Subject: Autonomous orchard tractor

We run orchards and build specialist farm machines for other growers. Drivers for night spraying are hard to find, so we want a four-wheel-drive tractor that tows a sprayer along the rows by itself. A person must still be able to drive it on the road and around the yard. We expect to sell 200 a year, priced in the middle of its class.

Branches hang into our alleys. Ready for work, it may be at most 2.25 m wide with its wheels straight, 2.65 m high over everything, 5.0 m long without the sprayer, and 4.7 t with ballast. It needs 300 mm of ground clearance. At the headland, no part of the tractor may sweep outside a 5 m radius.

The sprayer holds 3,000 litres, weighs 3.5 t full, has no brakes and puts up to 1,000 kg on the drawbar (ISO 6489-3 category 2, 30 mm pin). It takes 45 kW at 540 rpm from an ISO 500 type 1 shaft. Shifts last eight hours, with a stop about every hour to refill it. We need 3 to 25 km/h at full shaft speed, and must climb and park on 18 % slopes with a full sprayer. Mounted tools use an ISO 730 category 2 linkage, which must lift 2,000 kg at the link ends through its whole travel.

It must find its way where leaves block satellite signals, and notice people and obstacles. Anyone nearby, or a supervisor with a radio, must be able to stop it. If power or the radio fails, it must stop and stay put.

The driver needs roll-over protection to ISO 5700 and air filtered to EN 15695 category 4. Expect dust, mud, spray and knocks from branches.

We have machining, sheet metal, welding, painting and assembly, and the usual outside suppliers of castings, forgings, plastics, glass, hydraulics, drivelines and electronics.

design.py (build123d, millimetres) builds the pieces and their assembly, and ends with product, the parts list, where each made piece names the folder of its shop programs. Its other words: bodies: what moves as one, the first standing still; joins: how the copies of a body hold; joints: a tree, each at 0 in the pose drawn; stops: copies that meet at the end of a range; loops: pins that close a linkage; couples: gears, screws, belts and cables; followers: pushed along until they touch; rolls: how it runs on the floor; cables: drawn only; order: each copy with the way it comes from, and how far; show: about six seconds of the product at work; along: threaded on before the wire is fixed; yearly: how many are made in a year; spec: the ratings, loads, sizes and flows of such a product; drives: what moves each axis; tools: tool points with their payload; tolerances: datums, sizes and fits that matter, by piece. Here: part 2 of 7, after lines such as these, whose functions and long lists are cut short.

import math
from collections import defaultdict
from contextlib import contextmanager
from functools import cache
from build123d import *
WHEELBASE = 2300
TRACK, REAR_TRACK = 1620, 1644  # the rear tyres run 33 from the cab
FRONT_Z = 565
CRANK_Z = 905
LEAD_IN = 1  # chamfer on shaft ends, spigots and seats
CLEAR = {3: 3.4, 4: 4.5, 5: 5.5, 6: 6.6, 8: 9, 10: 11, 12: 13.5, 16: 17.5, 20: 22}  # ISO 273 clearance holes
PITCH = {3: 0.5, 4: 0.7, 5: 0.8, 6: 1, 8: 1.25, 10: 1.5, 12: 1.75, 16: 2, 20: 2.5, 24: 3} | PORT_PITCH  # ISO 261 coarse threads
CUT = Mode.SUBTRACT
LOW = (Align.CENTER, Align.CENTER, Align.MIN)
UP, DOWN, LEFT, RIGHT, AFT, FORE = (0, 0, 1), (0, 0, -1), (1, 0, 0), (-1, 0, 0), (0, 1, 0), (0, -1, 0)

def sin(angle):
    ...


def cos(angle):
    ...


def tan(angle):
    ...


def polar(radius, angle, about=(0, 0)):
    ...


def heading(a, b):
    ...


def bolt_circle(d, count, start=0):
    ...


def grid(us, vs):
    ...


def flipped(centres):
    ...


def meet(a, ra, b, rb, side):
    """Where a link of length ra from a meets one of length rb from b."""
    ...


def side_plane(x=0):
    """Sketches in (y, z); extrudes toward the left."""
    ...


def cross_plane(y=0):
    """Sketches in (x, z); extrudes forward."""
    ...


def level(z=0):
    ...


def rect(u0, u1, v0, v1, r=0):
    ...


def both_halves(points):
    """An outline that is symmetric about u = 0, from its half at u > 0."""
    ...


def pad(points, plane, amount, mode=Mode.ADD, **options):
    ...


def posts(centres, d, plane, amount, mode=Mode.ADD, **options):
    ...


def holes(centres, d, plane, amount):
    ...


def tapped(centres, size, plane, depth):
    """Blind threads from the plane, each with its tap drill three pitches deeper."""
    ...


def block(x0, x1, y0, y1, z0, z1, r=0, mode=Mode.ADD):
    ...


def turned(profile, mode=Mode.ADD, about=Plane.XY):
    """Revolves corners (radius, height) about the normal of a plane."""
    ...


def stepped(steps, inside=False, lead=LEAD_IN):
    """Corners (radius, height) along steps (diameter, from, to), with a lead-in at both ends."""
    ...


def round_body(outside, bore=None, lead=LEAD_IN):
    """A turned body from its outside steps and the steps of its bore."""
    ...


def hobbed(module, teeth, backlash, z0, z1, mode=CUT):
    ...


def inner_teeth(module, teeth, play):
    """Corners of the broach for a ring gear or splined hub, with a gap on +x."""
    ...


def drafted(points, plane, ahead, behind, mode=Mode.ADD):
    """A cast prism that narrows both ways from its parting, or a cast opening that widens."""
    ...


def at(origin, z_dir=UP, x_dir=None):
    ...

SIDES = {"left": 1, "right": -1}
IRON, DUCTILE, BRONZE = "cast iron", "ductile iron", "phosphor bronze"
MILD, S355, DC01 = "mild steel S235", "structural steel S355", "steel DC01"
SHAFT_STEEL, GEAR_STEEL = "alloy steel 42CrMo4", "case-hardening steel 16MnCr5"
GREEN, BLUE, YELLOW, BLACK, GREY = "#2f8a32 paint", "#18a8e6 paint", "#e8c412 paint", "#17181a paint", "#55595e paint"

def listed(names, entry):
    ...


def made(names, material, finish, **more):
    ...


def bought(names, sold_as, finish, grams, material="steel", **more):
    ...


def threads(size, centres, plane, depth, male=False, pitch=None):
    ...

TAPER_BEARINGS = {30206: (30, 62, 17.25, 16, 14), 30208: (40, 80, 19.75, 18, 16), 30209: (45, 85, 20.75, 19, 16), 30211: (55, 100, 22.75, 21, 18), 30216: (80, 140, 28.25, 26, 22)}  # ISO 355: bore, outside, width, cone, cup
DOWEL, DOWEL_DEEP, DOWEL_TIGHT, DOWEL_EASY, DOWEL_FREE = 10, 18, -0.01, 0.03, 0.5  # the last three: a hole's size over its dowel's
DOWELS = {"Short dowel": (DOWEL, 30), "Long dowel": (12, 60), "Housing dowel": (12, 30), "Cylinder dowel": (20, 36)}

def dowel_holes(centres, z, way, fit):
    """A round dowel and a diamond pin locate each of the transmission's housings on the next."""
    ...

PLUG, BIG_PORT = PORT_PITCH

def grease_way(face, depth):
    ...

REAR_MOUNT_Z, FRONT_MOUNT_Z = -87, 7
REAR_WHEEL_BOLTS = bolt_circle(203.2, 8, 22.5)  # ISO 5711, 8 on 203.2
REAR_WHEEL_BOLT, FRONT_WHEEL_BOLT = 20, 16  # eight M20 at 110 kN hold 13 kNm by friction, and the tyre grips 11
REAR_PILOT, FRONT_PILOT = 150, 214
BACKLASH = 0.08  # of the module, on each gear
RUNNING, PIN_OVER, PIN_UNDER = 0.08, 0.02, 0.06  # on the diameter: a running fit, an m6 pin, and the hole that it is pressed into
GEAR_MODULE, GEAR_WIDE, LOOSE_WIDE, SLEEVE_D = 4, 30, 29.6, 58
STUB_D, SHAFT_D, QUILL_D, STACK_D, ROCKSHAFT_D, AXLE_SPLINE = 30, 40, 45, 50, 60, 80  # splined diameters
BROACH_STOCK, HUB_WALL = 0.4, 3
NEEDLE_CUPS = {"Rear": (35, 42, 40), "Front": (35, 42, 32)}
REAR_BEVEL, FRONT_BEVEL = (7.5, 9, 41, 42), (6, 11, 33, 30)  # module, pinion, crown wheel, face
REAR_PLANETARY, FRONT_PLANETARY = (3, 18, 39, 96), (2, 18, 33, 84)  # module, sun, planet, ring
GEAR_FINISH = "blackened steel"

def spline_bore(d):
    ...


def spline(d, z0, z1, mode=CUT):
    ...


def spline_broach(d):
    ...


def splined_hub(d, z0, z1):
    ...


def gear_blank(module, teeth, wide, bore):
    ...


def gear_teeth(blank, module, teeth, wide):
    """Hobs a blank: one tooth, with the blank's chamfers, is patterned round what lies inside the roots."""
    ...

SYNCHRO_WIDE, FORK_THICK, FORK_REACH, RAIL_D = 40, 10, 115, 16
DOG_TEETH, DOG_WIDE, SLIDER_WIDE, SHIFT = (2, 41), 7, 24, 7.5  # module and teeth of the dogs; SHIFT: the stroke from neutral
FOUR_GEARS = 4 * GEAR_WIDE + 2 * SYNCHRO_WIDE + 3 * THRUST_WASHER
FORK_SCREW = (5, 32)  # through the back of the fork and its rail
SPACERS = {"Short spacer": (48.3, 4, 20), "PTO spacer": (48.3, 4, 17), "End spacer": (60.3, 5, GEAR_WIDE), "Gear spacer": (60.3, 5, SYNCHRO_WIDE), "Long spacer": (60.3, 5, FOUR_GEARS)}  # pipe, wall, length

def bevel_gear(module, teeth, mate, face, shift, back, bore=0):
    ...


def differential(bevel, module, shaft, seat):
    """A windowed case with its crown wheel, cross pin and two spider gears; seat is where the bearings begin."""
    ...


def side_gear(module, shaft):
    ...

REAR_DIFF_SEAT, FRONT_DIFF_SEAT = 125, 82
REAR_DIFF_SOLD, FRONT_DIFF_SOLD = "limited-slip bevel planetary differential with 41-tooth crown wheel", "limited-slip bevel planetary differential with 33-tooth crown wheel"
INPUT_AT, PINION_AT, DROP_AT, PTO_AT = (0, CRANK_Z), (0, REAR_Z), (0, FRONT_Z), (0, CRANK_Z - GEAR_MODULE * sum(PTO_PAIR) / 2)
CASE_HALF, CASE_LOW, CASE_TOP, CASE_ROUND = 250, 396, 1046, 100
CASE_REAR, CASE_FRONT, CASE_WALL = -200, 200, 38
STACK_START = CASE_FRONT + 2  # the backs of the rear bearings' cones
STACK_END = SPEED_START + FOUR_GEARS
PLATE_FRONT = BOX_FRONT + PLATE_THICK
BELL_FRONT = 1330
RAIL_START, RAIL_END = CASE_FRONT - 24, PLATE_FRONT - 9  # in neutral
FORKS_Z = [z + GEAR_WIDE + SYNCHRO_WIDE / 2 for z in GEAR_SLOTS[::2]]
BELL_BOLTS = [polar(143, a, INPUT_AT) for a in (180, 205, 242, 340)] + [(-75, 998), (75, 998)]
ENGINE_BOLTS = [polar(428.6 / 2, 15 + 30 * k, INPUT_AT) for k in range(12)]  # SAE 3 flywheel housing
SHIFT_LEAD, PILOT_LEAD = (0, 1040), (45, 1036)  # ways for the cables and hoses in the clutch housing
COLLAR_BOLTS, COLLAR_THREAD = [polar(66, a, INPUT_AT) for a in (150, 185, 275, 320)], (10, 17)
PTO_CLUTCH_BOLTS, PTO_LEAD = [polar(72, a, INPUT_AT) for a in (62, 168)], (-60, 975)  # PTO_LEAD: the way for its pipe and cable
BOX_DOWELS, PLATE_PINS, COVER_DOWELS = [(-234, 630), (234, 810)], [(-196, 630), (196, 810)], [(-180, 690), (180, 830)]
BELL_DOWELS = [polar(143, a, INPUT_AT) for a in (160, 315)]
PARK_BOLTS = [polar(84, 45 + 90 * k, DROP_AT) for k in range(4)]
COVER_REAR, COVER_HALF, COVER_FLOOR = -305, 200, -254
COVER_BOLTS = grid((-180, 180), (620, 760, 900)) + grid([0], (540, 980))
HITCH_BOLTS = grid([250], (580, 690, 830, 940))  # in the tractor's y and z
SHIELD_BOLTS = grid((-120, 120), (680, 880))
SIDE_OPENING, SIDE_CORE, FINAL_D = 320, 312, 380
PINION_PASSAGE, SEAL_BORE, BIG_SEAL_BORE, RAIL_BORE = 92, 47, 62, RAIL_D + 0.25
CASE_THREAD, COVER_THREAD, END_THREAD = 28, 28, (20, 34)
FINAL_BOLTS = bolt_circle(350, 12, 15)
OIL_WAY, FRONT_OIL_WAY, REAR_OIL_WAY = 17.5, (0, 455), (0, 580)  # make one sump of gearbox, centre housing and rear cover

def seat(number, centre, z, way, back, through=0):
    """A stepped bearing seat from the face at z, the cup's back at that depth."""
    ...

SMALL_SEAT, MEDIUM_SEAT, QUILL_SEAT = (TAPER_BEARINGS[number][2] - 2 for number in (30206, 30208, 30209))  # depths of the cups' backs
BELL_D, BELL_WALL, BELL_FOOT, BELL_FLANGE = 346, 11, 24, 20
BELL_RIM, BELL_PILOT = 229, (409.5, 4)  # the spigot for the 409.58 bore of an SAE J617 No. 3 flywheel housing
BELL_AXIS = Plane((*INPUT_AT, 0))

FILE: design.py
@cache
def clutch_housing_body():
    with BuildPart() as body:
        turned([(0, PLATE_FRONT), (BELL_D / 2, PLATE_FRONT), (BELL_D / 2 + 13, BELL_FRONT - BELL_FLANGE, 8), (BELL_RIM - 1, BELL_FRONT - BELL_FLANGE, 3), (BELL_RIM, BELL_FRONT + BELL_PILOT[1]), (0, BELL_FRONT + BELL_PILOT[1])], about=BELL_AXIS)
    return body.part


@cache
def clutch_housing_room():
    r = BELL_D / 2 - BELL_WALL
    with BuildPart() as room:
        turned([(0, PLATE_FRONT + BELL_FOOT), (r, PLATE_FRONT + BELL_FOOT, 3), (r + 13, BELL_FRONT + BELL_PILOT[1]), (0, BELL_FRONT + BELL_PILOT[1])], about=BELL_AXIS)
        pad([(-104, 800, 25), (40, 800, 30), (138, 925, 12), (138, 964, 20), (-104, 964, 30)], level(PLATE_FRONT), BELL_FOOT)
    return room.part


@made("Clutch housing", IRON, GREEN)
def make_clutch_housing():
    with BuildPart() as bell:
        add(clutch_housing_body())
        add(clutch_housing_room(), mode=CUT)
        holes(BELL_BOLTS + [SHIFT_LEAD, PILOT_LEAD], CLEAR[16], level(PLATE_FRONT), BELL_FOOT)
        holes(ENGINE_BOLTS, CLEAR[10], level(BELL_FRONT), -BELL_FLANGE)
        turned(rect(BELL_PILOT[0] / 2, BELL_RIM + 1, BELL_FRONT, BELL_FRONT + BELL_PILOT[1]), CUT, BELL_AXIS)
        dowel_holes(BELL_DOWELS, PLATE_FRONT, 1, DOWEL_EASY)
    return bell.part


JOURNAL, MEDIUM_JOURNAL, QUILL_JOURNAL = 30.02, 40.02, 45.02  # in the 30206, 30208 and 30209 cones
STACK = STACK_END - STACK_START
PTO_STACK = GEAR_WIDE + SPACERS["Short spacer"][2]
PTO_START = CASE_REAR - 2
REVERSER_START, REVERSER_LONG, REVERSER_HUB = STACK_END + 45, 330, 50
PTO_CLUTCH_LONG, SOCKET_DEEP = 96, 40
FLYWHEEL_AT = 1345  # its rear face
CLUTCH_SHAFT = FLYWHEEL_AT - REVERSER_START - REVERSER_LONG + 2 * SOCKET_DEEP
CORE_START = CASE_FRONT + PTO_CLUTCH_LONG - SOCKET_DEEP
CORE_SHAFT, QUILL_BORE = REVERSER_START + REVERSER_HUB + SOCKET_DEEP - CORE_START, 32  # the take-off's shaft runs through the hollow input shaft
NECK_30, NECK_40, NECK_45, NECK_80 = 23, 34, 39, 70.6  # where the hob runs out of a spline
NECK_ROUND, RUN_OUT = 3, 2.3


def double_ended(long):
    return [(STUB_D, 0, SOCKET_DEEP), (NECK_30, SOCKET_DEEP, 56), (STUB_D, 56, long - 56), (NECK_30, long - 56, long - SOCKET_DEEP), (STUB_D, long - SOCKET_DEEP, long)], (0, 4)


def sealed_end(z, journal, neck, d):
    return [(journal, z, z + 38), (neck, z + 38, z + 52), (d, z + 52, z + 85)]


GEAR_SEAT = [(JOURNAL, -16, 0), (SHAFT_D, 0, 33), (NECK_40, 33, PTO_STACK)]
# Each shaft: its steps (diameter, from, to), and which of them are splined.
SHAFTS = {
    "Input shaft": ([(QUILL_JOURNAL, -19, 0), (STACK_D, 0, FOUR_GEARS), *sealed_end(FOUR_GEARS, QUILL_JOURNAL, NECK_45, QUILL_D)], (1, 4)),
    "Countershaft": ([(MEDIUM_JOURNAL, -18, 0), (STACK_D, 0, STACK), (MEDIUM_JOURNAL, STACK, STACK + 18)], (1,)),
    "Drop shaft": ([*GEAR_SEAT, (44, PTO_STACK, STACK), *sealed_end(STACK, MEDIUM_JOURNAL, NECK_40, SHAFT_D)], (1, 6)),
    "PTO drive shaft": ([(STUB_D, -436, -396), (NECK_30, -396, -380), (JOURNAL, -380, 0), (SHAFT_D, 0, PTO_STACK), (JOURNAL, PTO_STACK, PTO_STACK + 16)], (0, 3)),
    "Sun shaft": ([(SHAFT_D, 10, 72), (NECK_40, 72, 86), (SHAFT_D, 86, 236), (60, 236, 321)], (3, 0)),  # it floats between the cross pin and the axle shaft's bolt
    "Clutch shaft": double_ended(CLUTCH_SHAFT),
    "PTO core shaft": double_ended(CORE_SHAFT),
}
# With 18 kN on the wheel the outer neck bends at 105 MPa; all the grip of that wheel, 11 kNm, twists it at 160.
AXLE_SHAFT = ([(AXLE_SPLINE, 347, 388), (NECK_80, 388, 406), (80.02, 406, 632), (NECK_80, 632, 650), (AXLE_SPLINE, 650, 744)], (0, 4))


def necks(steps):
    return [b for a, b, c in zip(steps, steps[1:], steps[2:]) if b[0] < min(a[0], c[0])]


def run_out(steps, k):
    """A splined step, whose tooth gaps run on through the round corner of its neck."""
    (d, z0, z1), ends = steps[k], [z for _, *span in necks(steps) for z in span]
    return d, z0 - RUN_OUT * (z0 in ends), z1 + RUN_OUT * (z1 in ends)


def shaft(steps):
    """A stepped shaft whose necks have round corners."""
    rounded = [(d / 2, z) for d, *ends in necks(steps) for z in ends]
    turned([(0, steps[0][1]), *[(*p, NECK_ROUND * (p in rounded)) for p in stepped(steps)], (0, steps[-1][2])])


def splined(steps, splines):
    add([spline(*run_out(steps, k), Mode.PRIVATE) for k in splines], mode=CUT)


@made([name for name in SHAFTS if name != "Sun shaft"], SHAFT_STEEL, "steel")
def make_shaft(name):
    steps, splines = SHAFTS[name]
    with BuildPart() as part:
        shaft(steps)
        if name == "Input shaft":
            Hole(QUILL_BORE / 2)
        splined(steps, splines)
    return part.part


@made("Sun shaft", GEAR_STEEL, "steel")
def make_sun_shaft():
    steps, splines = SHAFTS["Sun shaft"]
    with BuildPart() as sun:
        shaft(steps)
        splined(steps, splines)
    return sun.part


PTO_END, PTO_SPLINED, PTO_TOOTH, PTO_ROOT = 198, 76, 8.6, 28  # ISO 500 type 1: 34.9, six splines
PTO_COLLAR = (47, GEAR_WIDE + SPACERS["PTO spacer"][2], PTO_STACK)  # passes the pull of the implement's shaft to the rear cone; the step before it centres the spacer
PTO_STEPS = [GEAR_SEAT[0], (SHAFT_D, 0, 28), (NECK_40, 28, 44), (SHAFT_D, 44, PTO_COLLAR[1]), PTO_COLLAR, (MEDIUM_JOURNAL, PTO_STACK, 104), (34.9, 104, PTO_END)]
PTO_GROOVE = (29.4, 6.8, PTO_END - 38)  # ISO 500, for the yoke's locking pin: diameter, radius, place
PTO_FOOT, PTO_CUTTER, PTO_ROOT_ROUND = PTO_ROOT / 2 * cos(30), 6, 1


def pto_flank(s):
    """What the cutter takes out beside one spline."""
    with BuildPart() as flank:
        pad(rect(-PTO_SPLINED, 5, s * PTO_TOOTH / 2, s * (PTO_TOOTH / 2 + PTO_CUTTER), PTO_CUTTER / 2), level(), 8)
        fillet(flank.edges().group_by(Axis.Z)[0], PTO_ROOT_ROUND)
    return flank.part


@made("PTO shaft", SHAFT_STEEL, "steel")
def make_pto_shaft():
    flanks = [pto_flank(s) for s in (1, -1)]
    with BuildPart() as pto:
        shaft(PTO_STEPS)
        with Locations((0, 0, PTO_GROOVE[2])):
            Torus(PTO_GROOVE[0] / 2 + PTO_GROOVE[1], PTO_GROOVE[1], mode=CUT)
        for k in range(6):  # each spline is straddle-milled, so the roots are shallow ridges
            for flank in flanks:
                add(at((*polar(PTO_FOOT, 60 * k), PTO_END), (*polar(1, 60 * k), 0), UP) * flank, mode=CUT)
        splined(PTO_STEPS, [1])
    return pto.part


PINION_THREAD, PINION_PITCH = 35, 1.5  # for a KM7 lock nut
PINION_SHOULDER, PINION_THREADED = STACK_END + 17, 10


@bought("Rear pinion shaft", "bevel pinion shaft, 9 teeth, lapped to its crown wheel", "steel", 9000, threads=threads(PINION_THREAD, [(0, 0)], level(PINION_SHOULDER), PINION_THREADED, True, PINION_PITCH))
def make_rear_pinion_shaft():
    """Its nut clamps the cones and the gears between them, and holds the pinion when its teeth draw it inward in reverse."""
    module, teeth, mate, face = REAR_BEVEL
    with BuildPart() as pinion:
        shaft([(55.02, 158, STACK_START), (STACK_D, STACK_START, STACK_END), (MEDIUM_JOURNAL, STACK_END, PINION_SHOULDER), (PINION_THREAD, PINION_SHOULDER, PINION_SHOULDER + PINION_THREADED)])
        add(bevel_gear(module, teeth, mate, face, 0.35, 162))
        spline(STACK_D, STACK_START, STACK_END)
    return pinion.part


RAIL_THREAD = (8, 18)  # takes the stud of the shift cylinder's piston


@made("Shift rail", "hardened shaft steel", "ground steel")
def make_shift_rail():
    with BuildPart() as rail:
        Cylinder(RAIL_D / 2, RAIL_END - RAIL_START, align=LOW)
        tapped([(0, 0)], RAIL_THREAD[0], level(RAIL_END - RAIL_START), -RAIL_THREAD[1])
        holes([(0, z - RAIL_START) for z in FORKS_Z], CLEAR[FORK_SCREW[0]], side_plane(-RAIL_D), 2 * RAIL_D)  # one for each fork, so that the rails are alike
    return rail.part


SHIFT_SOLD = "three-position shift cylinder 22/12 x 15 with solenoid valve, 12 V 0.5 A, 18 bar, M24"
SHIFT_PISTON = (20, 32)  # its two faces, in neutral


@bought("Shift cylinder", SHIFT_SOLD, "zinc steel", 290, threads=threads(24, [(0, 0)], level(), -28, True))
def make_shift_cylinder():
    with BuildPart() as unit:
        pad(bolt_circle(32, 6), level(), 70)
        posts([(0, 0)], 24, level(), -28)
        holes([(0, 0)], RAIL_D + RUNNING, level(), -28)
        holes([(0, 0)], 12, level(), SHIFT_PISTON[0])
        turned(rect(0, 11, SHIFT_PISTON[0] - SHIFT, SHIFT_PISTON[1] + SHIFT), CUT)
    return unit.part


@bought("Shift piston", SHIFT_SOLD, "ground steel", 60, threads=threads(RAIL_THREAD[0], [(0, 0)], level(RAIL_END - PLATE_FRONT), -14, True))
def make_shift_piston():
    foot = RAIL_END - PLATE_FRONT
    with BuildPart() as piston:
        round_body([(RAIL_THREAD[0], foot - 14, foot), (12 - RUNNING, foot, SHIFT_PISTON[0]), (22 - RUNNING, *SHIFT_PISTON)], lead=0.5)
    return piston.part


ROTOR_D, ROTOR_COLLAR, ROTOR_COLLAR_HALF = 60, 68, 4.9  # of the turning parts of clutches and brakes, whose plates aren't drawn


def rotor(z0, z1):
    back, front = (z0 + z1) / 2 - ROTOR_COLLAR_HALF, (z0 + z1) / 2 + ROTOR_COLLAR_HALF
    round_body([(ROTOR_D - RUNNING, z0, back), (ROTOR_COLLAR, back, front), (ROTOR_D - RUNNING, front, z1)])


def rotor_room(*spans):
    Hole(ROTOR_D / 2)
    for span in spans:
        holes([(0, 0)], ROTOR_COLLAR + 1, level(sum(span) / 2 - 5), 10)


REVERSER_SOLD = "wet-clutch planetary reversing gearbox, 500 Nm, high 1:1 and low 2:1, with a through drive for the take-off"
REVERSER_ROTORS = [(7, REVERSER_HUB - 0.5), (REVERSER_HUB, REVERSER_LONG)]


@bought("Reverser", REVERSER_SOLD, "steel", 27000)
def make_reverser():
    """The case stands still: its splined nose passes the reaction, 700 Nm in reverse, to the bolted valve collar."""
    with BuildPart() as case:
        round_body([(AXLE_SPLINE, 0, 75), (210, 75, 170), (150, 170, 195), (210, 195, 290), (AXLE_SPLINE, 290, REVERSER_LONG)])
        rotor_room(*REVERSER_ROTORS)
        spline(AXLE_SPLINE, 0, 65)
    return case.part


@bought("Reverser output", REVERSER_SOLD, "steel", 520)
def make_reverser_output():
    with BuildPart() as hub:
        rotor(*REVERSER_ROTORS[0])
        splined_hub(QUILL_D, *REVERSER_ROTORS[0])
    return hub.part


@bought("Reverser input", REVERSER_SOLD, "steel", 6000)
def make_reverser_input():
    """It turns with the engine, and drives the take-off whatever the reverser does."""
    start, end = REVERSER_ROTORS[1]
    with BuildPart() as drum:
        rotor(start, end)
        splined_hub(STUB_D, start, start + SOCKET_DEEP + 0.1)
        splined_hub(STUB_D, end - SOCKET_DEEP, end)
    return drum.part


COLLAR_D, COLLAR_EAR, COLLAR_TOP = 100, 10, CRANK_Z + 54


@bought("Reverser valve", "splined reaction collar with oil feed and forward, reverse and low valves, 18 bar, CAN, 12 V 2 A, neutral without current", "steel", 2400)
def make_reverser_valve():
    with BuildPart() as collar:
        posts([INPUT_AT], COLLAR_D, level(PLATE_FRONT), 70)
        block(-34, 34, CRANK_Z, COLLAR_TOP, PLATE_FRONT, PLATE_FRONT + 70, 6)
        for hole in COLLAR_BOLTS:
            pad(rect(-30, 12, -12, 12, 10), Plane((*hole, PLATE_FRONT), (*polar(1, heading(INPUT_AT, hole)), 0), UP), COLLAR_EAR)
        pad(spline_broach(AXLE_SPLINE), BELL_AXIS.offset(PLATE_FRONT), 70, CUT)
        holes(COLLAR_BOLTS, CLEAR[10], level(PLATE_FRONT), COLLAR_EAR)
    return collar.part


PTO_CLUTCH_SOLD = "wet multi-plate take-off clutch, 500 Nm, with shaft brake and valve, 18 bar, CAN, 12 V 1 A, open and braked without current"
PTO_CLUTCH_ROTORS = [(-6, 47.5), (48, PTO_CLUTCH_LONG)]
PTO_VALVE_Z = 18


@bought("Wet clutch", PTO_CLUTCH_SOLD, "steel", 3800)
def make_wet_clutch():
    with BuildPart() as case:
        round_body([(BIG_SEAL_BORE - 0.05, -8, 0), (110, 0, PTO_CLUTCH_LONG)], lead=0.5)
        for hole in PTO_CLUTCH_BOLTS:
            ear = Plane(Vector(hole) - Vector(INPUT_AT), Vector(hole) - Vector(INPUT_AT), UP)
            pad(rect(-30, 12, -12, 12, 10), ear, COLLAR_EAR)
            holes([(0, 0)], CLEAR[10], ear, COLLAR_EAR)
        block(-28, 12, 40, 82, 0, 60, 4)  # the valve
        rotor_room(*PTO_CLUTCH_ROTORS)
    return case.part


@bought("Wet clutch hub", PTO_CLUTCH_SOLD, "steel", 1000)
def make_wet_clutch_hub():
    start, end = PTO_CLUTCH_ROTORS[0]
    with BuildPart() as hub:
        rotor(start, end)
        splined_hub(STUB_D, start, start + SOCKET_DEEP + 3)
    return hub.part


@bought("Wet clutch drum", PTO_CLUTCH_SOLD, "steel", 900)
def make_wet_clutch_drum():
    with BuildPart() as drum:
        rotor(*PTO_CLUTCH_ROTORS[1])
        splined_hub(STUB_D, PTO_CLUTCH_LONG - SOCKET_DEEP, PTO_CLUTCH_LONG)
    return drum.part


# The drop shaft is geared to the rear wheels at 23 : 1 in every gear and in neutral. Springs apply its brake whenever current or oil pressure fails:
# 500 Nm are 11.5 kNm at the wheels, and tractor and full sprayer, 7700 kg, need 11 on a slope of 20 %.
PARK_SOLD = "spring-applied, oil-released multi-disc parking brake, 500 Nm, with valve, release screws and 32-tooth tone wheel, 18 bar, CAN, 12 V 1 A, applied without current"
FRONT_CLUTCH_SOLD = "spring-applied, oil-released front-drive clutch, 500 Nm, with valve, 18 bar, CAN, 12 V 1 A"
PARK_D, PARK_LONG, FRONT_CLUTCH_LONG, UNIT_FLANGE, UNIT_VALVE = 136, 70, 90, 12, 96
PARK_HOLES = [(x - DROP_AT[0], y - DROP_AT[1]) for x, y in PARK_BOLTS]
PARK_ROTOR, FRONT_CLUTCH_ROTORS = (14, PARK_LONG - 1), [(1, 44.5), (45, FRONT_CLUTCH_LONG)]
PICK_UP_FACE = Plane((-74, 0, 44), UP, RIGHT)
TONE_WHEEL = (2, 32)  # module and teeth of the hub's collar, which the speed sensor reads


@bought("Parking brake", PARK_SOLD, BLACK, 7500, threads=threads(PLUG, [(0, 0)], PICK_UP_FACE, -38))
def make_parking_brake():
    with BuildPart() as case:
        block(-74, 74, -74, 74, 0, PARK_LONG, 14)
        block(-25, 25, 60, UNIT_VALVE, 20, 64, 4)  # the valve
        rotor_room(PARK_ROTOR)
        holes(PARK_HOLES, CLEAR[12], level(), PARK_LONG)
        holes([(0, 0)], PLUG, PICK_UP_FACE, -50)
    return case.part


@bought("Parking brake hub", PARK_SOLD, "steel", 1300)
def make_parking_brake_hub():
    start, end = PARK_ROTOR
    with BuildPart() as hub:
        shaft([(SHAFT_D, end, end + SOCKET_DEEP)])
        spline(SHAFT_D, end, end + SOCKET_DEEP)
        rotor(start, end)
        hobbed(*TONE_WHEEL, 0, (start + end) / 2 - ROTOR_COLLAR_HALF, (start + end) / 2 + ROTOR_COLLAR_HALF)
        splined_hub(SHAFT_D, start, start + SOCKET_DEEP)
    return hub.part


@bought("Speed sensor", "Hall speed and direction sensor M18 x 1.5, CAN, 12 V", "black plastic", 90, "brass", threads=threads(PLUG, [(0, 0)], level(), -38, True))
def make_speed_sensor():
    with BuildPart() as sensor:
        round_body([(PLUG, -38, 0), (16, 0, 30)], lead=0.5)
        pad(bolt_circle(24 / cos(30), 6), level(), 10)
    return sensor.part


@bought("Front clutch", FRONT_CLUTCH_SOLD, BLACK, 6500)
def make_front_clutch():
    """The computer releases it beyond 15 degrees of steering, and above 14 km/h."""
    with BuildPart() as case:
        block(-74, 74, -74, 74, 0, UNIT_FLANGE, 14)
        posts([(0, 0)], PARK_D, level(), FRONT_CLUTCH_LONG)
        block(-25, 25, 55, UNIT_VALVE, 30, 74, 4)  # the valve
        rotor_room(*FRONT_CLUTCH_ROTORS)
        holes(PARK_HOLES, CLEAR[12], level(), UNIT_FLANGE)
    return case.part


@bought("Front clutch drum", FRONT_CLUTCH_SOLD, "steel", 700)
def make_front_clutch_drum():
    with BuildPart() as drum:
        rotor(*FRONT_CLUTCH_ROTORS[0])
        splined_hub(SHAFT_D, 0, SOCKET_DEEP)
    return drum.part


@bought("Front clutch hub", FRONT_CLUTCH_SOLD, "steel", 1200)
def make_front_clutch_hub():
    with BuildPart() as hub:
        shaft([(STUB_D, FRONT_CLUTCH_LONG, FRONT_CLUTCH_LONG + SOCKET_DEEP)])
        spline(STUB_D, FRONT_CLUTCH_LONG, FRONT_CLUTCH_LONG + SOCKET_DEEP)
        rotor(*FRONT_CLUTCH_ROTORS[1])
    return hub.part


@cache
def rear_cover_casting():
    with BuildPart() as cover:
        drafted(rect(-COVER_HALF - 4, COVER_HALF + 4, 518, 1002, 48), level(COVER_REAR), CASE_REAR - COVER_REAR, 0)
        drafted(rect(-158, 158, 564, 956, 20), level(COVER_REAR + 38), 80, 0, CUT)
        posts([INPUT_AT], 88, level(COVER_REAR + 38), COVER_FLOOR - COVER_REAR - 38, taper=5)
        posts([PTO_AT], 110, level(COVER_REAR + 38), COVER_FLOOR - COVER_REAR - 38, taper=5)
    return cover.part


@made("Rear cover", IRON, GREEN)
def make_rear_cover():
    with BuildPart() as cover:
        add(rear_cover_casting())
        block(-COVER_HALF, COVER_HALF, CASE_LOW, CASE_TOP, COVER_REAR, CASE_REAR, mode=Mode.INTERSECT)
        seat(30206, INPUT_AT, COVER_FLOOR, -1, SMALL_SEAT)
        seat(30208, PTO_AT, COVER_FLOOR, -1, TAPER_BEARINGS[30208][2] - 2, BIG_SEAL_BORE)
        holes(COVER_BOLTS, CLEAR[16], level(COVER_REAR), CASE_REAR - COVER_REAR)
        dowel_holes(COVER_DOWELS, CASE_REAR, -1, DOWEL_EASY)
        tapped(SHIELD_BOLTS, 16, level(COVER_REAR), COVER_THREAD)
        for s in SIDES.values():
            tapped([(z, -y) for y, z in HITCH_BOLTS], 20, side_plane(s * COVER_HALF), -s * COVER_THREAD)
    return cover.part


# ---------------------------------------------------------------- Rear axle: z runs outward from the tractor's middle

RING_START, RING_END, RING_RECESS = CASE_HALF + 20, CASE_HALF + 80, 310
REAR_PLANET_Z, REAR_PLANET_WIDE = 275, 46
CARRIER_START, AXLE_SEATS, AXLE_END = 322, (400, 633), 650
HUB_FACE = REAR_TRACK / 2 + REAR_MOUNT_Z
BIG = TAPER_BEARINGS[30216][2]
MIDDLING = TAPER_BEARINGS[30211][2]
END_WASHER = 10


# 35 bar on the piston's step gives 58 kN, and the disc's two faces 7 kNm at the wheel.
BRAKE_BORE, BRAKE_NOSE, BRAKE_LEDGE, BRAKE_FACE, BRAKE_FLOOR = 260, 216, 224, 242, 259
BRAKE_PORT = Plane((0, FINAL_D / 2, 263.5), LEFT, (0, cos(17), sin(17)))
BRAKE_THREAD, BRAKE_WAY = (8, 1, 10), [(7, 20), (4, 66)]  # size, pitch and depth; diameters and depths
PISTON_DOWELS, PLATE_DOWELS, PISTON_POCKET = bolt_circle(238, 2, 45), bolt_circle(280, 2, 135), 13
PISTON_STEP = BRAKE_LEDGE + 0.1
CORD, GROOVE_DEEP, GROOVE_WIDE = 4, 3.2, 4.7  # the O-rings are squeezed by a fifth
PISTON_RINGS = {BRAKE_NOSE: 212, BRAKE_BORE: 252.5}
PISTON_GROOVES = [(d - 2 * GROOVE_DEEP, z - GROOVE_WIDE / 2, z + GROOVE_WIDE / 2) for d, z in PISTON_RINGS.items()]
# The sump's oil reaches brake, planets and axle bearings by the lower way in the housing's cone, the disc's holes and the plate's bore; air leaves by the upper way.
BRAKE_CONE, BRAKE_PLATE_BORE = [(66, 158), (146, 196)], 100
BRAKE_SLOPE = heading(*BRAKE_CONE)
SUMP_WAY_AT, SUMP_WAY_DEEP = polar(35, BRAKE_SLOPE, BRAKE_CONE[0]), 25
SUMP_WAYS = [Plane((0, s * SUMP_WAY_AT[0], SUMP_WAY_AT[1]), LEFT, (0, -s * sin(BRAKE_SLOPE), cos(BRAKE_SLOPE))) for s in (1, -1)]


@made("Brake housing", IRON, GREEN)
def make_brake_housing():
    back = REAR_DIFF_SEAT + MIDDLING
    with BuildPart() as housing:
        turned([(51, 130), (66, 130), *BRAKE_CONE, (146, 236), (SIDE_OPENING / 2 - 1, 236), (SIDE_OPENING / 2 - 0.05, 237), (SIDE_OPENING / 2 - 0.05, CASE_HALF), (FINAL_D / 2, CASE_HALF), (FINAL_D / 2, RING_START), (RING_RECESS / 2, RING_START), (RING_RECESS / 2, BRAKE_FLOOR),
                *stepped([(BRAKE_BORE, 0, BRAKE_FLOOR)], True)[:1:-1], (BRAKE_BORE / 2, BRAKE_LEDGE), *stepped([(BRAKE_NOSE, 0, BRAKE_LEDGE)], True)[:1:-1], (BRAKE_NOSE / 2, 204), (50, 172), (22, 172), (22, back), (50, back), (50, 131)])
        holes(FINAL_BOLTS, CLEAR[12], level(CASE_HALF), 20)
        for centres, z in ((PISTON_DOWELS, BRAKE_LEDGE), (PLATE_DOWELS, BRAKE_FLOOR)):
            holes(centres, DOWEL + DOWEL_TIGHT, level(z), -DOWEL_DEEP - 1)
        (size, _, depth), ((wide, step), (narrow, end)) = BRAKE_THREAD, BRAKE_WAY
        turned([(0, 0), (wide / 2, 0), (wide / 2, -step), (narrow / 2, -step - (wide - narrow) / 2 / tan(59)), (narrow / 2, -end), (0, -end)], CUT, BRAKE_PORT)
        holes([(0, 0)], size, BRAKE_PORT.offset(-depth), depth + 3)
        for way in SUMP_WAYS:
            holes([(0, 0)], OIL_WAY, way.offset(-1), SUMP_WAY_DEEP + 1)
    return housing.part


@bought("Brake union", "hose union with bleed screw, parallel stud M8 x 1, precoated with sealant", "zinc steel", 20, threads=threads(BRAKE_THREAD[0], [(0, 0)], level(), -8, True, BRAKE_THREAD[1]))
def make_brake_union():
    with BuildPart() as union:
        posts([(0, 0)], BRAKE_THREAD[0], level(-8), 32)
        pad(bolt_circle(12 / cos(30), 6), level(4), 14)
        Hole(BRAKE_WAY[1][0] / 2)
    return union.part


@made("Brake piston", IRON, "steel")
def make_brake_piston():
    step, rim = PISTON_STEP, BRAKE_FLOOR - 1.5
    with BuildPart() as piston:
        round_body([(BRAKE_NOSE - 0.2, 206, step), (BRAKE_BORE - 6, step, 247.5), (BRAKE_BORE - 0.2, 247.5, rim)], [(150, 206, BRAKE_FACE), (240, BRAKE_FACE, rim)])
        for d, z0, z1 in PISTON_GROOVES:
            turned(rect(d / 2, d / 2 + CORD, z0, z1), CUT)
        holes(PISTON_DOWELS, DOWEL + DOWEL_FREE, level(step), PISTON_POCKET)
    return piston.part


O_RINGS = {f"O-ring {d - 7}": d - 7 for d in PISTON_RINGS}

@listed(list(O_RINGS), lambda name: {"bought": f"ORING {O_RINGS[name]}x{CORD}", "material": "rubber NBR"})
def make_o_ring(name):
    with BuildPart() as ring:
        Torus((O_RINGS[name] + CORD) / 2, CORD / 2)
    return ring.part


@bought("Brake disc", "wet brake disc 236 x 8.4, paper faced, 18 teeth", "bronze", 1900)
def make_brake_disc():
    with BuildPart() as disc:
        Cylinder(118, 8.4, align=LOW)
        splined_hub(60, 0, 9)
        holes(bolt_circle(105, 6), 24, level(), 9)
    return disc.part


BRAKE_PLATE = 14.9  # faced to 0.1 less than its pocket, so that the flanges close
BRAKE_BOSS = (238, -8, 0)  # reaches into the piston's recess and keeps the disc's face flat


@made("Brake plate", IRON, "steel")
def make_brake_plate():
    with BuildPart() as plate:
        round_body([BRAKE_BOSS, (RING_RECESS - 0.6, 0, BRAKE_PLATE)], [(BRAKE_PLATE_BORE, BRAKE_BOSS[1], BRAKE_PLATE)])
        holes(PLATE_DOWELS, DOWEL + DOWEL_FREE, level(), BRAKE_PLATE)
    return plate.part


def ring_broach(stage):
    return inner_teeth(stage[0], stage[3], 2 * BACKLASH * stage[0])


def ring_bore(stage):
    return stage[0] * (stage[3] - 1.5) - BROACH_STOCK


def planet_pins(stage):
    return bolt_circle(stage[0] * (stage[1] + stage[2]), 3)


RING_SPIGOT, CARRIER_END, AXLE_FLANGE, AXLE_CORE, REAR_HUB_FLANGE = 4, 360, 22, 62, 24
REAR_RING_BORE = [(RING_RECESS, RING_START, RING_START + RING_SPIGOT), (ring_bore(REAR_PLANETARY), RING_START + RING_SPIGOT, RING_END - RING_SPIGOT), (RING_RECESS, RING_END - RING_SPIGOT, RING_END)]
CARRIER_BORE = [(94, CARRIER_START, 346), (spline_bore(AXLE_SPLINE) - BROACH_STOCK, 346, 385), (AXLE_SPLINE + 2, 385, AXLE_SEATS[0])]
REAR_HUB_BORE = [(AXLE_SPLINE + 2, AXLE_SEATS[1], 650), (spline_bore(AXLE_SPLINE) - BROACH_STOCK, 650, HUB_FACE + 10)]


@made("Rear ring gear", SHAFT_STEEL, GEAR_FINISH)
def make_rear_ring_gear():
    with BuildPart() as ring:
        round_body([(FINAL_D, RING_START, RING_END)], REAR_RING_BORE)
        pad(ring_broach(REAR_PLANETARY), level(RING_START), RING_END - RING_START, CUT)
        holes(FINAL_BOLTS, CLEAR[12], level(RING_START), RING_END - RING_START)
    return ring.part


@made("Rear planet", GEAR_STEEL, GEAR_FINISH)
def make_rear_planet():
    with BuildPart() as planet:
        gear_blank(REAR_PLANETARY[0], REAR_PLANETARY[2], REAR_PLANET_WIDE, 42)
        gear_teeth(planet.part, REAR_PLANETARY[0], REAR_PLANETARY[2], REAR_PLANET_WIDE)
    return planet.part


@bought("Rear planet pin", "hardened ground pin ISO 8734 35 x 85", "ground steel", 640)
def make_rear_planet_pin():
    with BuildPart() as pin:
        round_body([(35 + PIN_OVER, 0, 85)])
    return pin.part


@made("Planet carrier", DUCTILE, "steel")
def make_planet_carrier():
    with BuildPart() as carrier:
        round_body([(240, CARRIER_START, CARRIER_END), (104, CARRIER_END, AXLE_SEATS[0])], CARRIER_BORE)
        splined_hub(AXLE_SPLINE, *CARRIER_BORE[1][1:])
        holes(planet_pins(REAR_PLANETARY), NEEDLE_CUPS["Rear"][0] - PIN_UNDER, level(CARRIER_START), 40)
    return carrier.part


@made("End washer", S355, "zinc steel")
def make_end_washer():
    with BuildPart() as washer:
        Cylinder(45, END_WASHER, align=LOW)
        Hole(CLEAR[20] / 2)
    return washer.part


@made("Rear axle shaft", SHAFT_STEEL, "steel")
def make_rear_axle_shaft():
    steps, splines = AXLE_SHAFT
    with BuildPart() as axle:
        shaft(steps)
        tapped([(0, 0)], END_THREAD[0], level(steps[0][1]), END_THREAD[1])
        tapped([(0, 0)], END_THREAD[0], level(steps[-1][2]), -END_THREAD[1])
        splined(steps, splines)
    return axle.part


@cache
def axle_housing_body():
    with BuildPart() as body:
        turned([(0, RING_END - RING_SPIGOT), (FINAL_D / 2, RING_END - RING_SPIGOT), (FINAL_D / 2 - 1, RING_END + AXLE_FLANGE, 3), (146, RING_END + AXLE_FLANGE, 8), (140, 385, 20), (96, 425, 40), (88, AXLE_END), (0, AXLE_END)])
    return body.part


@cache
def axle_housing_room():
    with BuildPart() as room:
        turned([(0, RING_END - RING_SPIGOT), (128, RING_END - RING_SPIGOT), (126, 372, 10), (66, 402), (AXLE_CORE, 402), (AXLE_CORE, 442), (76, 456, 10), (74, 578, 10), (AXLE_CORE, 592), (AXLE_CORE, AXLE_END), (0, AXLE_END)])
    return room.part


@made("Axle housing", IRON, GREEN)
def make_axle_housing():
    with BuildPart() as housing:
        add(axle_housing_body())
        add(axle_housing_room(), mode=CUT)
        turned(rect(RING_RECESS / 2 - 0.05, FINAL_D, RING_END - RING_SPIGOT, RING_END), CUT)
        holes([(0, 0)], 140, level(AXLE_SEATS[0] + BIG), -40)
        seat(30216, (0, 0), AXLE_END, -1, AXLE_END - AXLE_SEATS[1] + BIG)
        holes(FINAL_BOLTS, CLEAR[12], level(RING_END), AXLE_FLANGE)
    return housing.part


@made("Rear hub", DUCTILE, YELLOW)
def make_rear_hub():
    start, end = AXLE_SEATS[1], HUB_FACE + 10
    with BuildPart() as hub:
        round_body([(100, start, 655), (124, 655, HUB_FACE - REAR_HUB_FLANGE), (254, HUB_FACE - REAR_HUB_FLANGE, HUB_FACE), (REAR_PILOT, HUB_FACE, end)], REAR_HUB_BORE)
        splined_hub(AXLE_SPLINE, *REAR_HUB_BORE[1][1:])
        holes(REAR_WHEEL_BOLTS, REAR_WHEEL_BOLT, level(HUB_FACE), -REAR_HUB_FLANGE)
    return hub.part


# ---------------------------------------------------------------- Front axle, from its middle, in the tractor's directions

FRONT_AXLE = Pos(0, -WHEELBASE, FRONT_Z)
KINGPIN = 625  # upright kingpins
WHEEL_OUT = TRACK / 2 - KINGPIN
ROCK, LOCK, STEERED = 10, 50, 16  # LOCK: the inner wheel's, at which the tyres clear hood and guard in full rock; STEERED: the left wheel's angle as drawn
BARREL_D, BARREL_BORE, BARREL_HALF, BOSS_FACE = 270, 212, 120, 140
BARREL_CORE, BARREL_RECESS, BOSS_BORED = 206, 12, 52
ARM_BOLTS, JOURNAL_BOLTS = bolt_circle(242, 8, 22.5), bolt_circle(136, 6, 30)
JOURNAL_D, JOURNAL_START, JOURNAL_FLANGE, PIVOT_WIDE = 100, 116, 16, 50
FRONT_PIVOT, REAR_PIVOT = 170, 215  # where the pivot blocks begin
RAM_Y, RAM_Z, RAM_PAD = 150, 130, 142
RAM_BOLTS, RAM_FOOT = grid((-28, 28), (-22, 22)), 16
RAM_DOWELS, RAM_DOWEL, RAM_DOWEL_DEEP = grid((-62, 62), [0]), DOWELS["Cylinder dowel"][0], 21  # one carries the ram's 29 kN and both its moment, at up to 150 MPa
STEER_ARM, STEER_ARM_IN, TRACK_ROD = 180, 13, 280  # the outer wheel stays within 3 degrees of true rolling
YOKE_HALF, YOKE_GAP, EAR_HALF = 103, 60, 136
KINGPIN_BOLTS = bolt_circle(68, 4, 45)
ARM_DOWELS, ARM_DOWEL = bolt_circle(68, 4), DOWELS["Long dowel"][0]  # they carry the steering torque
ARM_PLATE = 25
BOLSTER_HALF, BOLSTER_TOP, BOLSTER_UNDER, BOLSTER_FRONT = 255, 835, 785, -2850


def arm_end(s, angle):
    return polar(STEER_ARM, 90 + s * STEER_ARM_IN + angle, (s * KINGPIN, 0))


def ram_end(angle):
    x, y = arm_end(1, angle)
    return x - math.sqrt(TRACK_ROD**2 - (y - RAM_Y) ** 2)


RAM_HALF = ram_end(0)
RAM_SHIFT = ram_end(STEERED) - RAM_HALF


def right_angle(left):
    """The right wheel's angle that the linkage gives for an angle of the left."""
    end = meet((-KINGPIN, 0), STEER_ARM, (ram_end(left) - 2 * RAM_HALF, RAM_Y), TRACK_ROD, 1)
    return heading((-KINGPIN, 0), end) - 90 + STEER_ARM_IN


STEER = {1: STEERED, -1: right_angle(STEERED)}
OUTER_LOCK = right_angle(LOCK)
LOCK_SCREW, LOCK_SCREWS = 16, grid((-100, 100), [-84])  # beside and under the wheel's axis; at full lock the outer wheel's forward one and the inner wheel's rear one meet the axle's lugs
KINGPIN_SEAL, KINGPIN_SUNK = (42, 62, 7), 8  # each bearing lies so far under the yoke's face, behind its seal
KINGPIN_BACK, GREASE_ROOM = KINGPIN_SUNK + TAPER_BEARINGS[30206][2], (40, 8)
YOKE_NIPPLES, YOKE_WAY = [Plane((KINGPIN, 50, s * (YOKE_HALF - KINGPIN_BACK - GREASE_ROOM[1] / 2)), LEFT, AFT) for s in (1, -1)], 34
STAY_BOLT, STAY_TAPPED, STAY_FOOT_BOLTS = 6, 12, grid((-92, -72), [0])  # the steering sensor's stay on the yoke, from the kingpin


@cache
def axle_centre_body():
    with BuildPart() as body:
        posts([(0, 0)], BARREL_D, side_plane(), BARREL_HALF, both=True)
        turned([(0, -BOSS_FACE), (84, -BOSS_FACE), (94, 0), (84, BOSS_FACE), (0, BOSS_FACE)], about=cross_plane())
        pad(both_halves([(84, -45), (86, 0), (84, 45)]), level(100), RAM_PAD - 100)
    return body.part


@cache
def axle_centre_room():
    with BuildPart() as room:
        posts([(0, 0)], BARREL_CORE, side_plane(), BARREL_HALF, both=True)
    return room.part


@made("Axle centre", DUCTILE, GREEN)
def make_axle_centre():
    with BuildPart() as centre:
        add(axle_centre_body())
        add(axle_centre_room(), mode=CUT)
        for s in SIDES.values():
            holes([(0, 0)], BARREL_BORE, side_plane(s * BARREL_HALF), -s * BARREL_RECESS)
            tapped(ARM_BOLTS, 12, side_plane(s * BARREL_HALF), -s * 24)
            holes([(0, 0)], JOURNAL_D, cross_plane(s * BOSS_FACE), s * BOSS_BORED)
            tapped(JOURNAL_BOLTS, 10, cross_plane(s * BOSS_FACE), s * 20)
        tapped(RAM_BOLTS, 16, level(RAM_PAD), -24)
        holes(RAM_DOWELS, RAM_DOWEL + DOWEL_TIGHT, level(RAM_PAD), -RAM_DOWEL_DEEP)
    return centre.part


ARM_FLANGE, ARM_NOSE = BARREL_HALF + 22, FRONT_DIFF_SEAT + 4
YOKE_FLOOR, ARM_SEAL = KINGPIN - 72, 8
STOP_OUT = 335
STOP_HIGH = round((BOLSTER_UNDER - FRONT_Z - STOP_OUT * sin(ROCK)) / cos(ROCK) - 0.2, 1)


def lock_lugs():
    reach, z = LOCK_SCREWS[1]
    root, tip = (polar(r, 90 + OUTER_LOCK, (KINGPIN, 0)) for r in (60, reach + 16))
    half = [root, tip, (KINGPIN - 96, tip[1] - 14), (KINGPIN - 104, 20)]
    with BuildPart() as lugs:
        drafted(rect(KINGPIN - 120, KINGPIN, z - 17, z + 17), cross_plane(), reach, reach)
        pad(half + flipped(half[::-1]), level(), -YOKE_HALF, Mode.INTERSECT)
    return lugs.part


@cache
def axle_arm_body():
    with BuildPart() as body:
        turned([(0, ARM_NOSE), (64, ARM_NOSE), (BARREL_BORE / 2 - 0.05, 110), (BARREL_BORE / 2 - 0.05, BARREL_HALF), (BARREL_D / 2, BARREL_HALF), (BARREL_D / 2, ARM_FLANGE), (102, ARM_FLANGE), (102, ARM_FLANGE + 6), (92, 165, 30), (64, 290, 200), (60, 480), (0, 490)], about=side_plane())
        for x, wide, high in ((440, 54, 54), (514, 66, 82), (548, 64, 99), (560, 46, 95)):
            with BuildSketch(side_plane(x)):
                Ellipse(wide, high + 0.5)
        loft(ruled=True)
        pad([(KINGPIN - 105, -50, 49), (KINGPIN + 50, -50, 49), (KINGPIN + 50, 50, 49), (KINGPIN - 105, 50, 49)], level(), YOKE_HALF, both=True)
        drafted([(255, 40), (STOP_OUT + 25, 40), (STOP_OUT, STOP_HIGH), (300, STOP_HIGH + 4)], cross_plane(), 22, 22)
        add(lock_lugs())
    return body.part


@cache
def axle_arm_room():
    with BuildPart() as room:
        turned([(0, ARM_NOSE), (44, ARM_NOSE), (44, 113), (80, 136, 15), (50, 280, 100), (44, 470), (20, 500), (20, KINGPIN - 60), (0, KINGPIN - 60)], about=side_plane())
        pad(rect(YOKE_FLOOR, KINGPIN + 70, -YOKE_GAP, YOKE_GAP, 14), cross_plane(), 70, both=True)
    return room.part


@made("Axle arm", DUCTILE, GREEN)
def make_axle_arm():
    with BuildPart() as arm:
        add(axle_arm_body())
        add(axle_arm_room(), mode=CUT)
        holes([(0, 0)], 100, side_plane(ARM_NOSE), FRONT_DIFF_SEAT + MIDDLING - ARM_NOSE)
        holes(ARM_BOLTS, CLEAR[12], side_plane(BARREL_HALF), ARM_FLANGE - BARREL_HALF)
        holes([(0, 0)], SEAL_BORE, side_plane(YOKE_FLOOR), -ARM_SEAL)
        for s in (1, -1):
            seat(30206, (KINGPIN, 0), s * YOKE_HALF, -s, KINGPIN_BACK)
            holes([(KINGPIN, 0)], GREASE_ROOM[0], level(s * (YOKE_HALF - KINGPIN_BACK)), -s * GREASE_ROOM[1])
        for face in YOKE_NIPPLES:
            grease_way(face, YOKE_WAY)
        tapped([(KINGPIN + x, y) for x, y in STAY_FOOT_BOLTS], STAY_BOLT, level(YOKE_HALF), -STAY_TAPPED)
    return arm.part


PINION_BACK, PINION_TAIL = 112, 300
PINION_SEATS = (PINION_BACK, 222)
MEDIUM = TAPER_BEARINGS[30208][2]


def journal_steps(start):
    return [(JOURNAL_D - 0.06, JOURNAL_START, BOSS_FACE), (160, BOSS_FACE, BOSS_FACE + JOURNAL_FLANGE), (114, BOSS_FACE + JOURNAL_FLANGE, start - 0.2), (JOURNAL_D - RUNNING, start - 0.2, start + PIVOT_WIDE)]


@made("Pinion cover", DUCTILE, GREEN)
def make_pinion_cover():
    with BuildPart() as cover:
        round_body(journal_steps(REAR_PIVOT), [(80, JOURNAL_START, PINION_SEATS[0] + MEDIUM), (70, PINION_SEATS[0] + MEDIUM, PINION_SEATS[1] - MEDIUM), (80, PINION_SEATS[1] - MEDIUM, REAR_PIVOT + PIVOT_WIDE)])
        holes(JOURNAL_BOLTS, CLEAR[10], level(BOSS_FACE), JOURNAL_FLANGE)
    return cover.part


@made("Front journal", DUCTILE, GREEN)
def make_front_journal():
    with BuildPart() as journal:
        round_body(journal_steps(FRONT_PIVOT))
        Hole((PLUG - PITCH[PLUG]) / 2)  # the axle is filled with oil up to here
        holes([(0, 0)], PLUG, level(FRONT_PIVOT + PIVOT_WIDE), -PLUG)
        holes(JOURNAL_BOLTS, CLEAR[10], level(BOSS_FACE), JOURNAL_FLANGE)
    return journal.part


PIVOT_BOLTS, PIVOT_EAR, PIVOT_HALF, PIVOT_BUSH = (-125, 125), 45, 155, 105
PIVOT_TOOLING = grid((-50, 50), (90, 170))
PIVOT_FLANK = [(76, -76, 70), (88, BOLSTER_UNDER - FRONT_Z - PIVOT_EAR, 12)]
PIVOT_NIPPLE, PIVOT_WAY = Plane((*polar(80, heading(*PIVOT_FLANK), PIVOT_FLANK[0]), PIVOT_WIDE / 2), UP, (*polar(1, heading(*PIVOT_FLANK) - 90), 0)), 32


@made("Pivot block", S355, GREEN)
def make_pivot_block():
    top = BOLSTER_UNDER - FRONT_Z
    with BuildPart() as support:
        pad(both_halves([*PIVOT_FLANK, (PIVOT_HALF, top - PIVOT_EAR, 5), (PIVOT_HALF, top)]), level(), PIVOT_WIDE)
        Hole(PIVOT_BUSH / 2)
        grease_way(PIVOT_NIPPLE, PIVOT_WAY)
        holes(PIVOT_TOOLING, CLEAR[6], level(), PIVOT_WIDE)  # hold it while it is bored
        holes(grid(PIVOT_BOLTS, [PIVOT_WIDE / 2]), CLEAR[20], cross_plane(top), PIVOT_EAR)
    return support.part


@bought("Front differential", FRONT_DIFF_SOLD, "steel", 9000)
def make_front_differential():
    return differential(FRONT_BEVEL, 4, 30, FRONT_DIFF_SEAT)


@bought("Front side gear", FRONT_DIFF_SOLD, GEAR_FINISH, 350)
def make_front_side_gear():
    return side_gear(4, 30)


@bought("Front pinion", "bevel pinion shaft, 11 teeth, lapped to its crown wheel", "steel", 2400, threads=threads(35, [(0, 0)], level(PINION_SEATS[1] - 1), 14, True, 1.5))
def make_front_pinion():
    module, teeth, mate, face = FRONT_BEVEL
    with BuildPart() as pinion:
        round_body([(40.02, 108, PINION_SEATS[1] - 1), (35, PINION_SEATS[1] - 1, 235), (30, 235, PINION_TAIL)])
        add(bevel_gear(module, teeth, mate, face, 0.35, PINION_BACK))
        spline(STUB_D, PINION_TAIL - 42, PINION_TAIL)
    return pinion.part


@bought("Pinion nut", "slotted lock nut KM7, M35 x 1.5", "steel", 70, threads=threads(35, [(0, 0)], level(), 8, pitch=1.5))
def make_pinion_nut():
    with BuildPart() as nut:
        Cylinder(26, 8, align=LOW)
        Hole(17.5)
        holes(bolt_circle(52, 4), 5, level(), 8)
    return nut.part


SOCKET_LONG, PROP_D, PROP_WALL = 60, 50, 5
PROP_START, PROP_END = PLATE_FRONT + PARK_LONG + FRONT_CLUTCH_LONG + 0.2, WHEELBASE - PINION_TAIL + 42  # forward of the rear axle


@made("Shaft socket", S355, BLACK)
def make_shaft_socket():
    with BuildPart() as socket:
        round_body([(PROP_D, 0, 45), (39.8, 45, SOCKET_LONG)], [(spline_bore(STUB_D) - BROACH_STOCK, 0, SOCKET_LONG)])
        splined_hub(STUB_D, 0, SOCKET_LONG)
    return socket.part


@made("Front drive tube", S355, BLACK)
def make_front_drive_tube():
    with BuildPart() as tube:
        Cylinder(PROP_D / 2, PROP_END - PROP_START - 90, align=LOW)
        Hole(PROP_D / 2 - PROP_WALL)
    return tube.part


# Knuckle and hub: z runs outward from the kingpin, y up.
JOINT_BALL = 38
DRUM_IN, DRUM_OUT, HUB_SEATS = 62, 100, (114, 178)
FRONT_HUB_FACE, CAP_FLOOR, CAP_END = 180, 233, 266
FRONT_PLANET_Z, FRONT_PLANET_WIDE = 199, 33
FRONT_HUB_FLANGE, CAP_SPIGOT, PIN_SEAT = 22, 3, 26  # at the tyre's grip a planet pin bears 25 kN, and the edge of its seat 225 MPa
SPINDLE_BORE, KNUCKLE_BUSH, KINGPIN_SEAT, EAR_BORED, EAR_TIP = 42, (65, 33), 42, 34, -54
KNUCKLE_SEAL = (60, 80, 8)
RING_DOWELS, RING_DOWEL_DEEP = bolt_circle(61, 6, 30), 20  # they carry the ring's torque
RING_CARRIER_WIDE, COUNTERBORE = 20, (17, 10.5)
RING_CARRIER_BOLTS, OIL_HOLES = bolt_circle(61, 6), bolt_circle(130, 4, 45)
CAP_SCREWS = bolt_circle(275, 2)
JOINT_SOLD = "constant-velocity axle shaft with planetary sun gear"


@bought("Inner half shaft", JOINT_SOLD, "steel", 4800)
def make_inner_half_shaft():
    with BuildPart() as half:
        round_body([(STUB_D, 16 - KINGPIN, -20)])
        spline(STUB_D, 16 - KINGPIN, 58 - KINGPIN)
        Sphere(JOINT_BALL)
    return half.part


@bought("Outer half shaft", JOINT_SOLD, GEAR_FINISH, 3600)
def make_outer_half_shaft():
    with BuildPart() as half:
        turned([(0, -6), (52, -6), (52, 30, 20), (30, 46), (0, 46)])
        shaft([(60 - RUNNING, 40, DRUM_OUT - 6), (30, DRUM_OUT - 6, FRONT_PLANET_Z), (40, FRONT_PLANET_Z, CAP_FLOOR - 0.5)])
        hobbed(*FRONT_PLANETARY[:2], BACKLASH * FRONT_PLANETARY[0], FRONT_PLANET_Z, CAP_FLOOR - 0.5)
        turned([(0, -6), (JOINT_BALL + 0.3, -6), (JOINT_BALL + 0.3, JOINT_BALL + 0.3, JOINT_BALL - 2), (0, JOINT_BALL + 0.3)], CUT)
    return half.part


@cache
def knuckle_casting():
    with BuildPart() as knuckle:
        turned([(0, DRUM_IN), (104, DRUM_IN, 14), (118, DRUM_OUT), (0, DRUM_OUT)])
        pad(both_halves([(52, EAR_TIP, 50), (70, DRUM_OUT)]), cross_plane(), EAR_HALF, both=True)
        pad(both_halves([(YOKE_HALF + 6, -60), (YOKE_HALF + 3, DRUM_IN, 4)]), side_plane(), 80, CUT, both=True)
        reach, low = LOCK_SCREWS[1]
        drafted(rect(-reach - 20, reach + 20, low - 20, low + 40, 18), level(DRUM_OUT), 0, DRUM_OUT - DRUM_IN)
    return knuckle.part


SPINDLE, SPINDLE_ROOT = [(100, DRUM_OUT, HUB_SEATS[0]), (80.02, *HUB_SEATS)], 54


@made("Knuckle", DUCTILE, GREEN, threads=threads(LOCK_SCREW, LOCK_SCREWS, level(DRUM_IN), DRUM_OUT - DRUM_IN))
def make_knuckle():
    with BuildPart() as knuckle:
        add(knuckle_casting())
        turned([(0, DRUM_OUT), (SPINDLE_ROOT, DRUM_OUT), (SPINDLE_ROOT, DRUM_OUT + LEAD_IN), *stepped(SPINDLE)[1:], (0, HUB_SEATS[1])])
        holes([(0, 0)], SPINDLE_BORE, level(DRUM_IN), 130)
        holes([(0, 0)], KNUCKLE_BUSH[0], level(DRUM_IN), KNUCKLE_BUSH[1])
        holes([(0, 0)], KNUCKLE_SEAL[1], level(DRUM_IN), KNUCKLE_SEAL[2])
        tapped(RING_CARRIER_BOLTS, 10, level(HUB_SEATS[1]), -24)
        holes(RING_DOWELS, DOWEL + DOWEL_TIGHT, level(HUB_SEATS[1]), -RING_DOWEL_DEEP - 1)
        holes(LOCK_SCREWS, LOCK_SCREW, level(DRUM_IN), DRUM_OUT - DRUM_IN)
        holes(ARM_DOWELS, ARM_DOWEL + DOWEL_TIGHT, cross_plane(EAR_HALF), EAR_BORED)
        for s in (1, -1):
            holes([(0, 0)], KINGPIN_SEAT, cross_plane(s * EAR_HALF), s * EAR_BORED)
            holes(KINGPIN_BOLTS, 12, cross_plane(s * EAR_HALF), s * EAR_BORED)
    return knuckle.part


KINGPIN_FLANGE = 10
ROD_SCREW, RAM_EYE = (25, 20.4, 20), 28  # shoulder, its length and thread at the track rods' eyes


@made("Kingpin", SHAFT_STEEL, GREEN)
def make_kingpin():
    shoulder = YOKE_HALF - KINGPIN_SUNK
    with BuildPart() as pin:
        round_body([(JOURNAL, shoulder - 16, shoulder), (KINGPIN_SEAT - 0.04, shoulder, EAR_HALF), (96, EAR_HALF, EAR_HALF + KINGPIN_FLANGE)])
        holes(KINGPIN_BOLTS, CLEAR[12], level(EAR_HALF), KINGPIN_FLANGE)
        holes(ARM_DOWELS, ARM_DOWEL + DOWEL_EASY, level(EAR_HALF), KINGPIN_FLANGE)
    return pin.part


def steering_arm(s):
    end = polar(STEER_ARM, 90 + s * STEER_ARM_IN)
    with BuildPart() as arm:
        pad([(-52, -50, 40), (52, -50, 40), (52, 30, 60), (end[0] + 25, end[1] + 26, 22), (end[0] - 25, end[1] + 26, 22), (-52, 30, 60)], level(), ARM_PLATE)
        holes(KINGPIN_BOLTS, CLEAR[12], level(), ARM_PLATE)
        holes(ARM_DOWELS, ARM_DOWEL + DOWEL_EASY, level(), ARM_PLATE)
        holes([end], ROD_SCREW[2], level(), ARM_PLATE)
        if s > 0:
            Hole(5)
    return arm.part


@made("Left steering arm", S355, GREEN)
def make_left_steering_arm():
    return steering_arm(1)


@made("Right steering arm", S355, GREEN)
def make_right_steering_arm():
    return steering_arm(-1)


# The steering sensor stands on the left steering arm, on the kingpin's axis. Its shaft turns with the knuckle, and a stay ties its case to the axle arm.
STEER_SENSOR_SOLD = "absolute Hall rotary encoder, two channels, 360 degrees, 14 bit, sealed, CAN, 12 V, shaft with stud M10"
STEER_SENSOR_Z = EAR_HALF + KINGPIN_FLANGE + ARM_PLATE
STEER_SENSOR_HALF, STEER_SENSOR_LOW, STEER_SENSOR_TOP, STEER_SENSOR_PILOT = (48, 32), 17, 50, 20
STEER_STUD, STEER_SHAFT, STEER_SHAFT_FLATS = (10, 16), (12, 36), 19  # the first two: diameter and length
STEER_SOCKET, STEER_SOCKET_Z = (12, 10), 36  # keyed M12 socket, IEC 61076-2-101
STAY_SHEET, STAY_BEND, STAY_WIDE, STAY_END, STAY_WINDOW = 2, 3, 50, 10, 26
STAY_BACK = 138  # from the kingpin to the stay's upright, which the steering arm clears at full lock
STAY_TOP_BOLTS, STAY_BOLT_LONG, STAY_PILOT_PLAY = grid((-30, 30), [0]), 12, 0.4


@bought("Steering sensor", STEER_SENSOR_SOLD, BLACK, 260, "aluminium A380", threads=threads(STAY_BOLT, STAY_TOP_BOLTS, level(STEER_SENSOR_TOP), -STAY_TAPPED))
def make_steering_sensor():
    x, y = STEER_SENSOR_HALF
    with BuildPart() as case:
        round_body([(STEER_SENSOR_PILOT, STEER_SENSOR_LOW, STEER_SENSOR_TOP + STAY_SHEET)], lead=0.5)
        block(-x, x, -y, y, STEER_SENSOR_LOW, STEER_SENSOR_TOP, 6)
        posts([(0, STEER_SOCKET_Z)], STEER_SOCKET[0], side_plane(-x), -STEER_SOCKET[1])
        holes([(0, 0)], STEER_SHAFT[0] + RUNNING, level(), STEER_SHAFT[1] + RUNNING)
        holes(STAY_TOP_BOLTS, STAY_BOLT, level(STEER_SENSOR_TOP), -STAY_TAPPED)
    return case.part
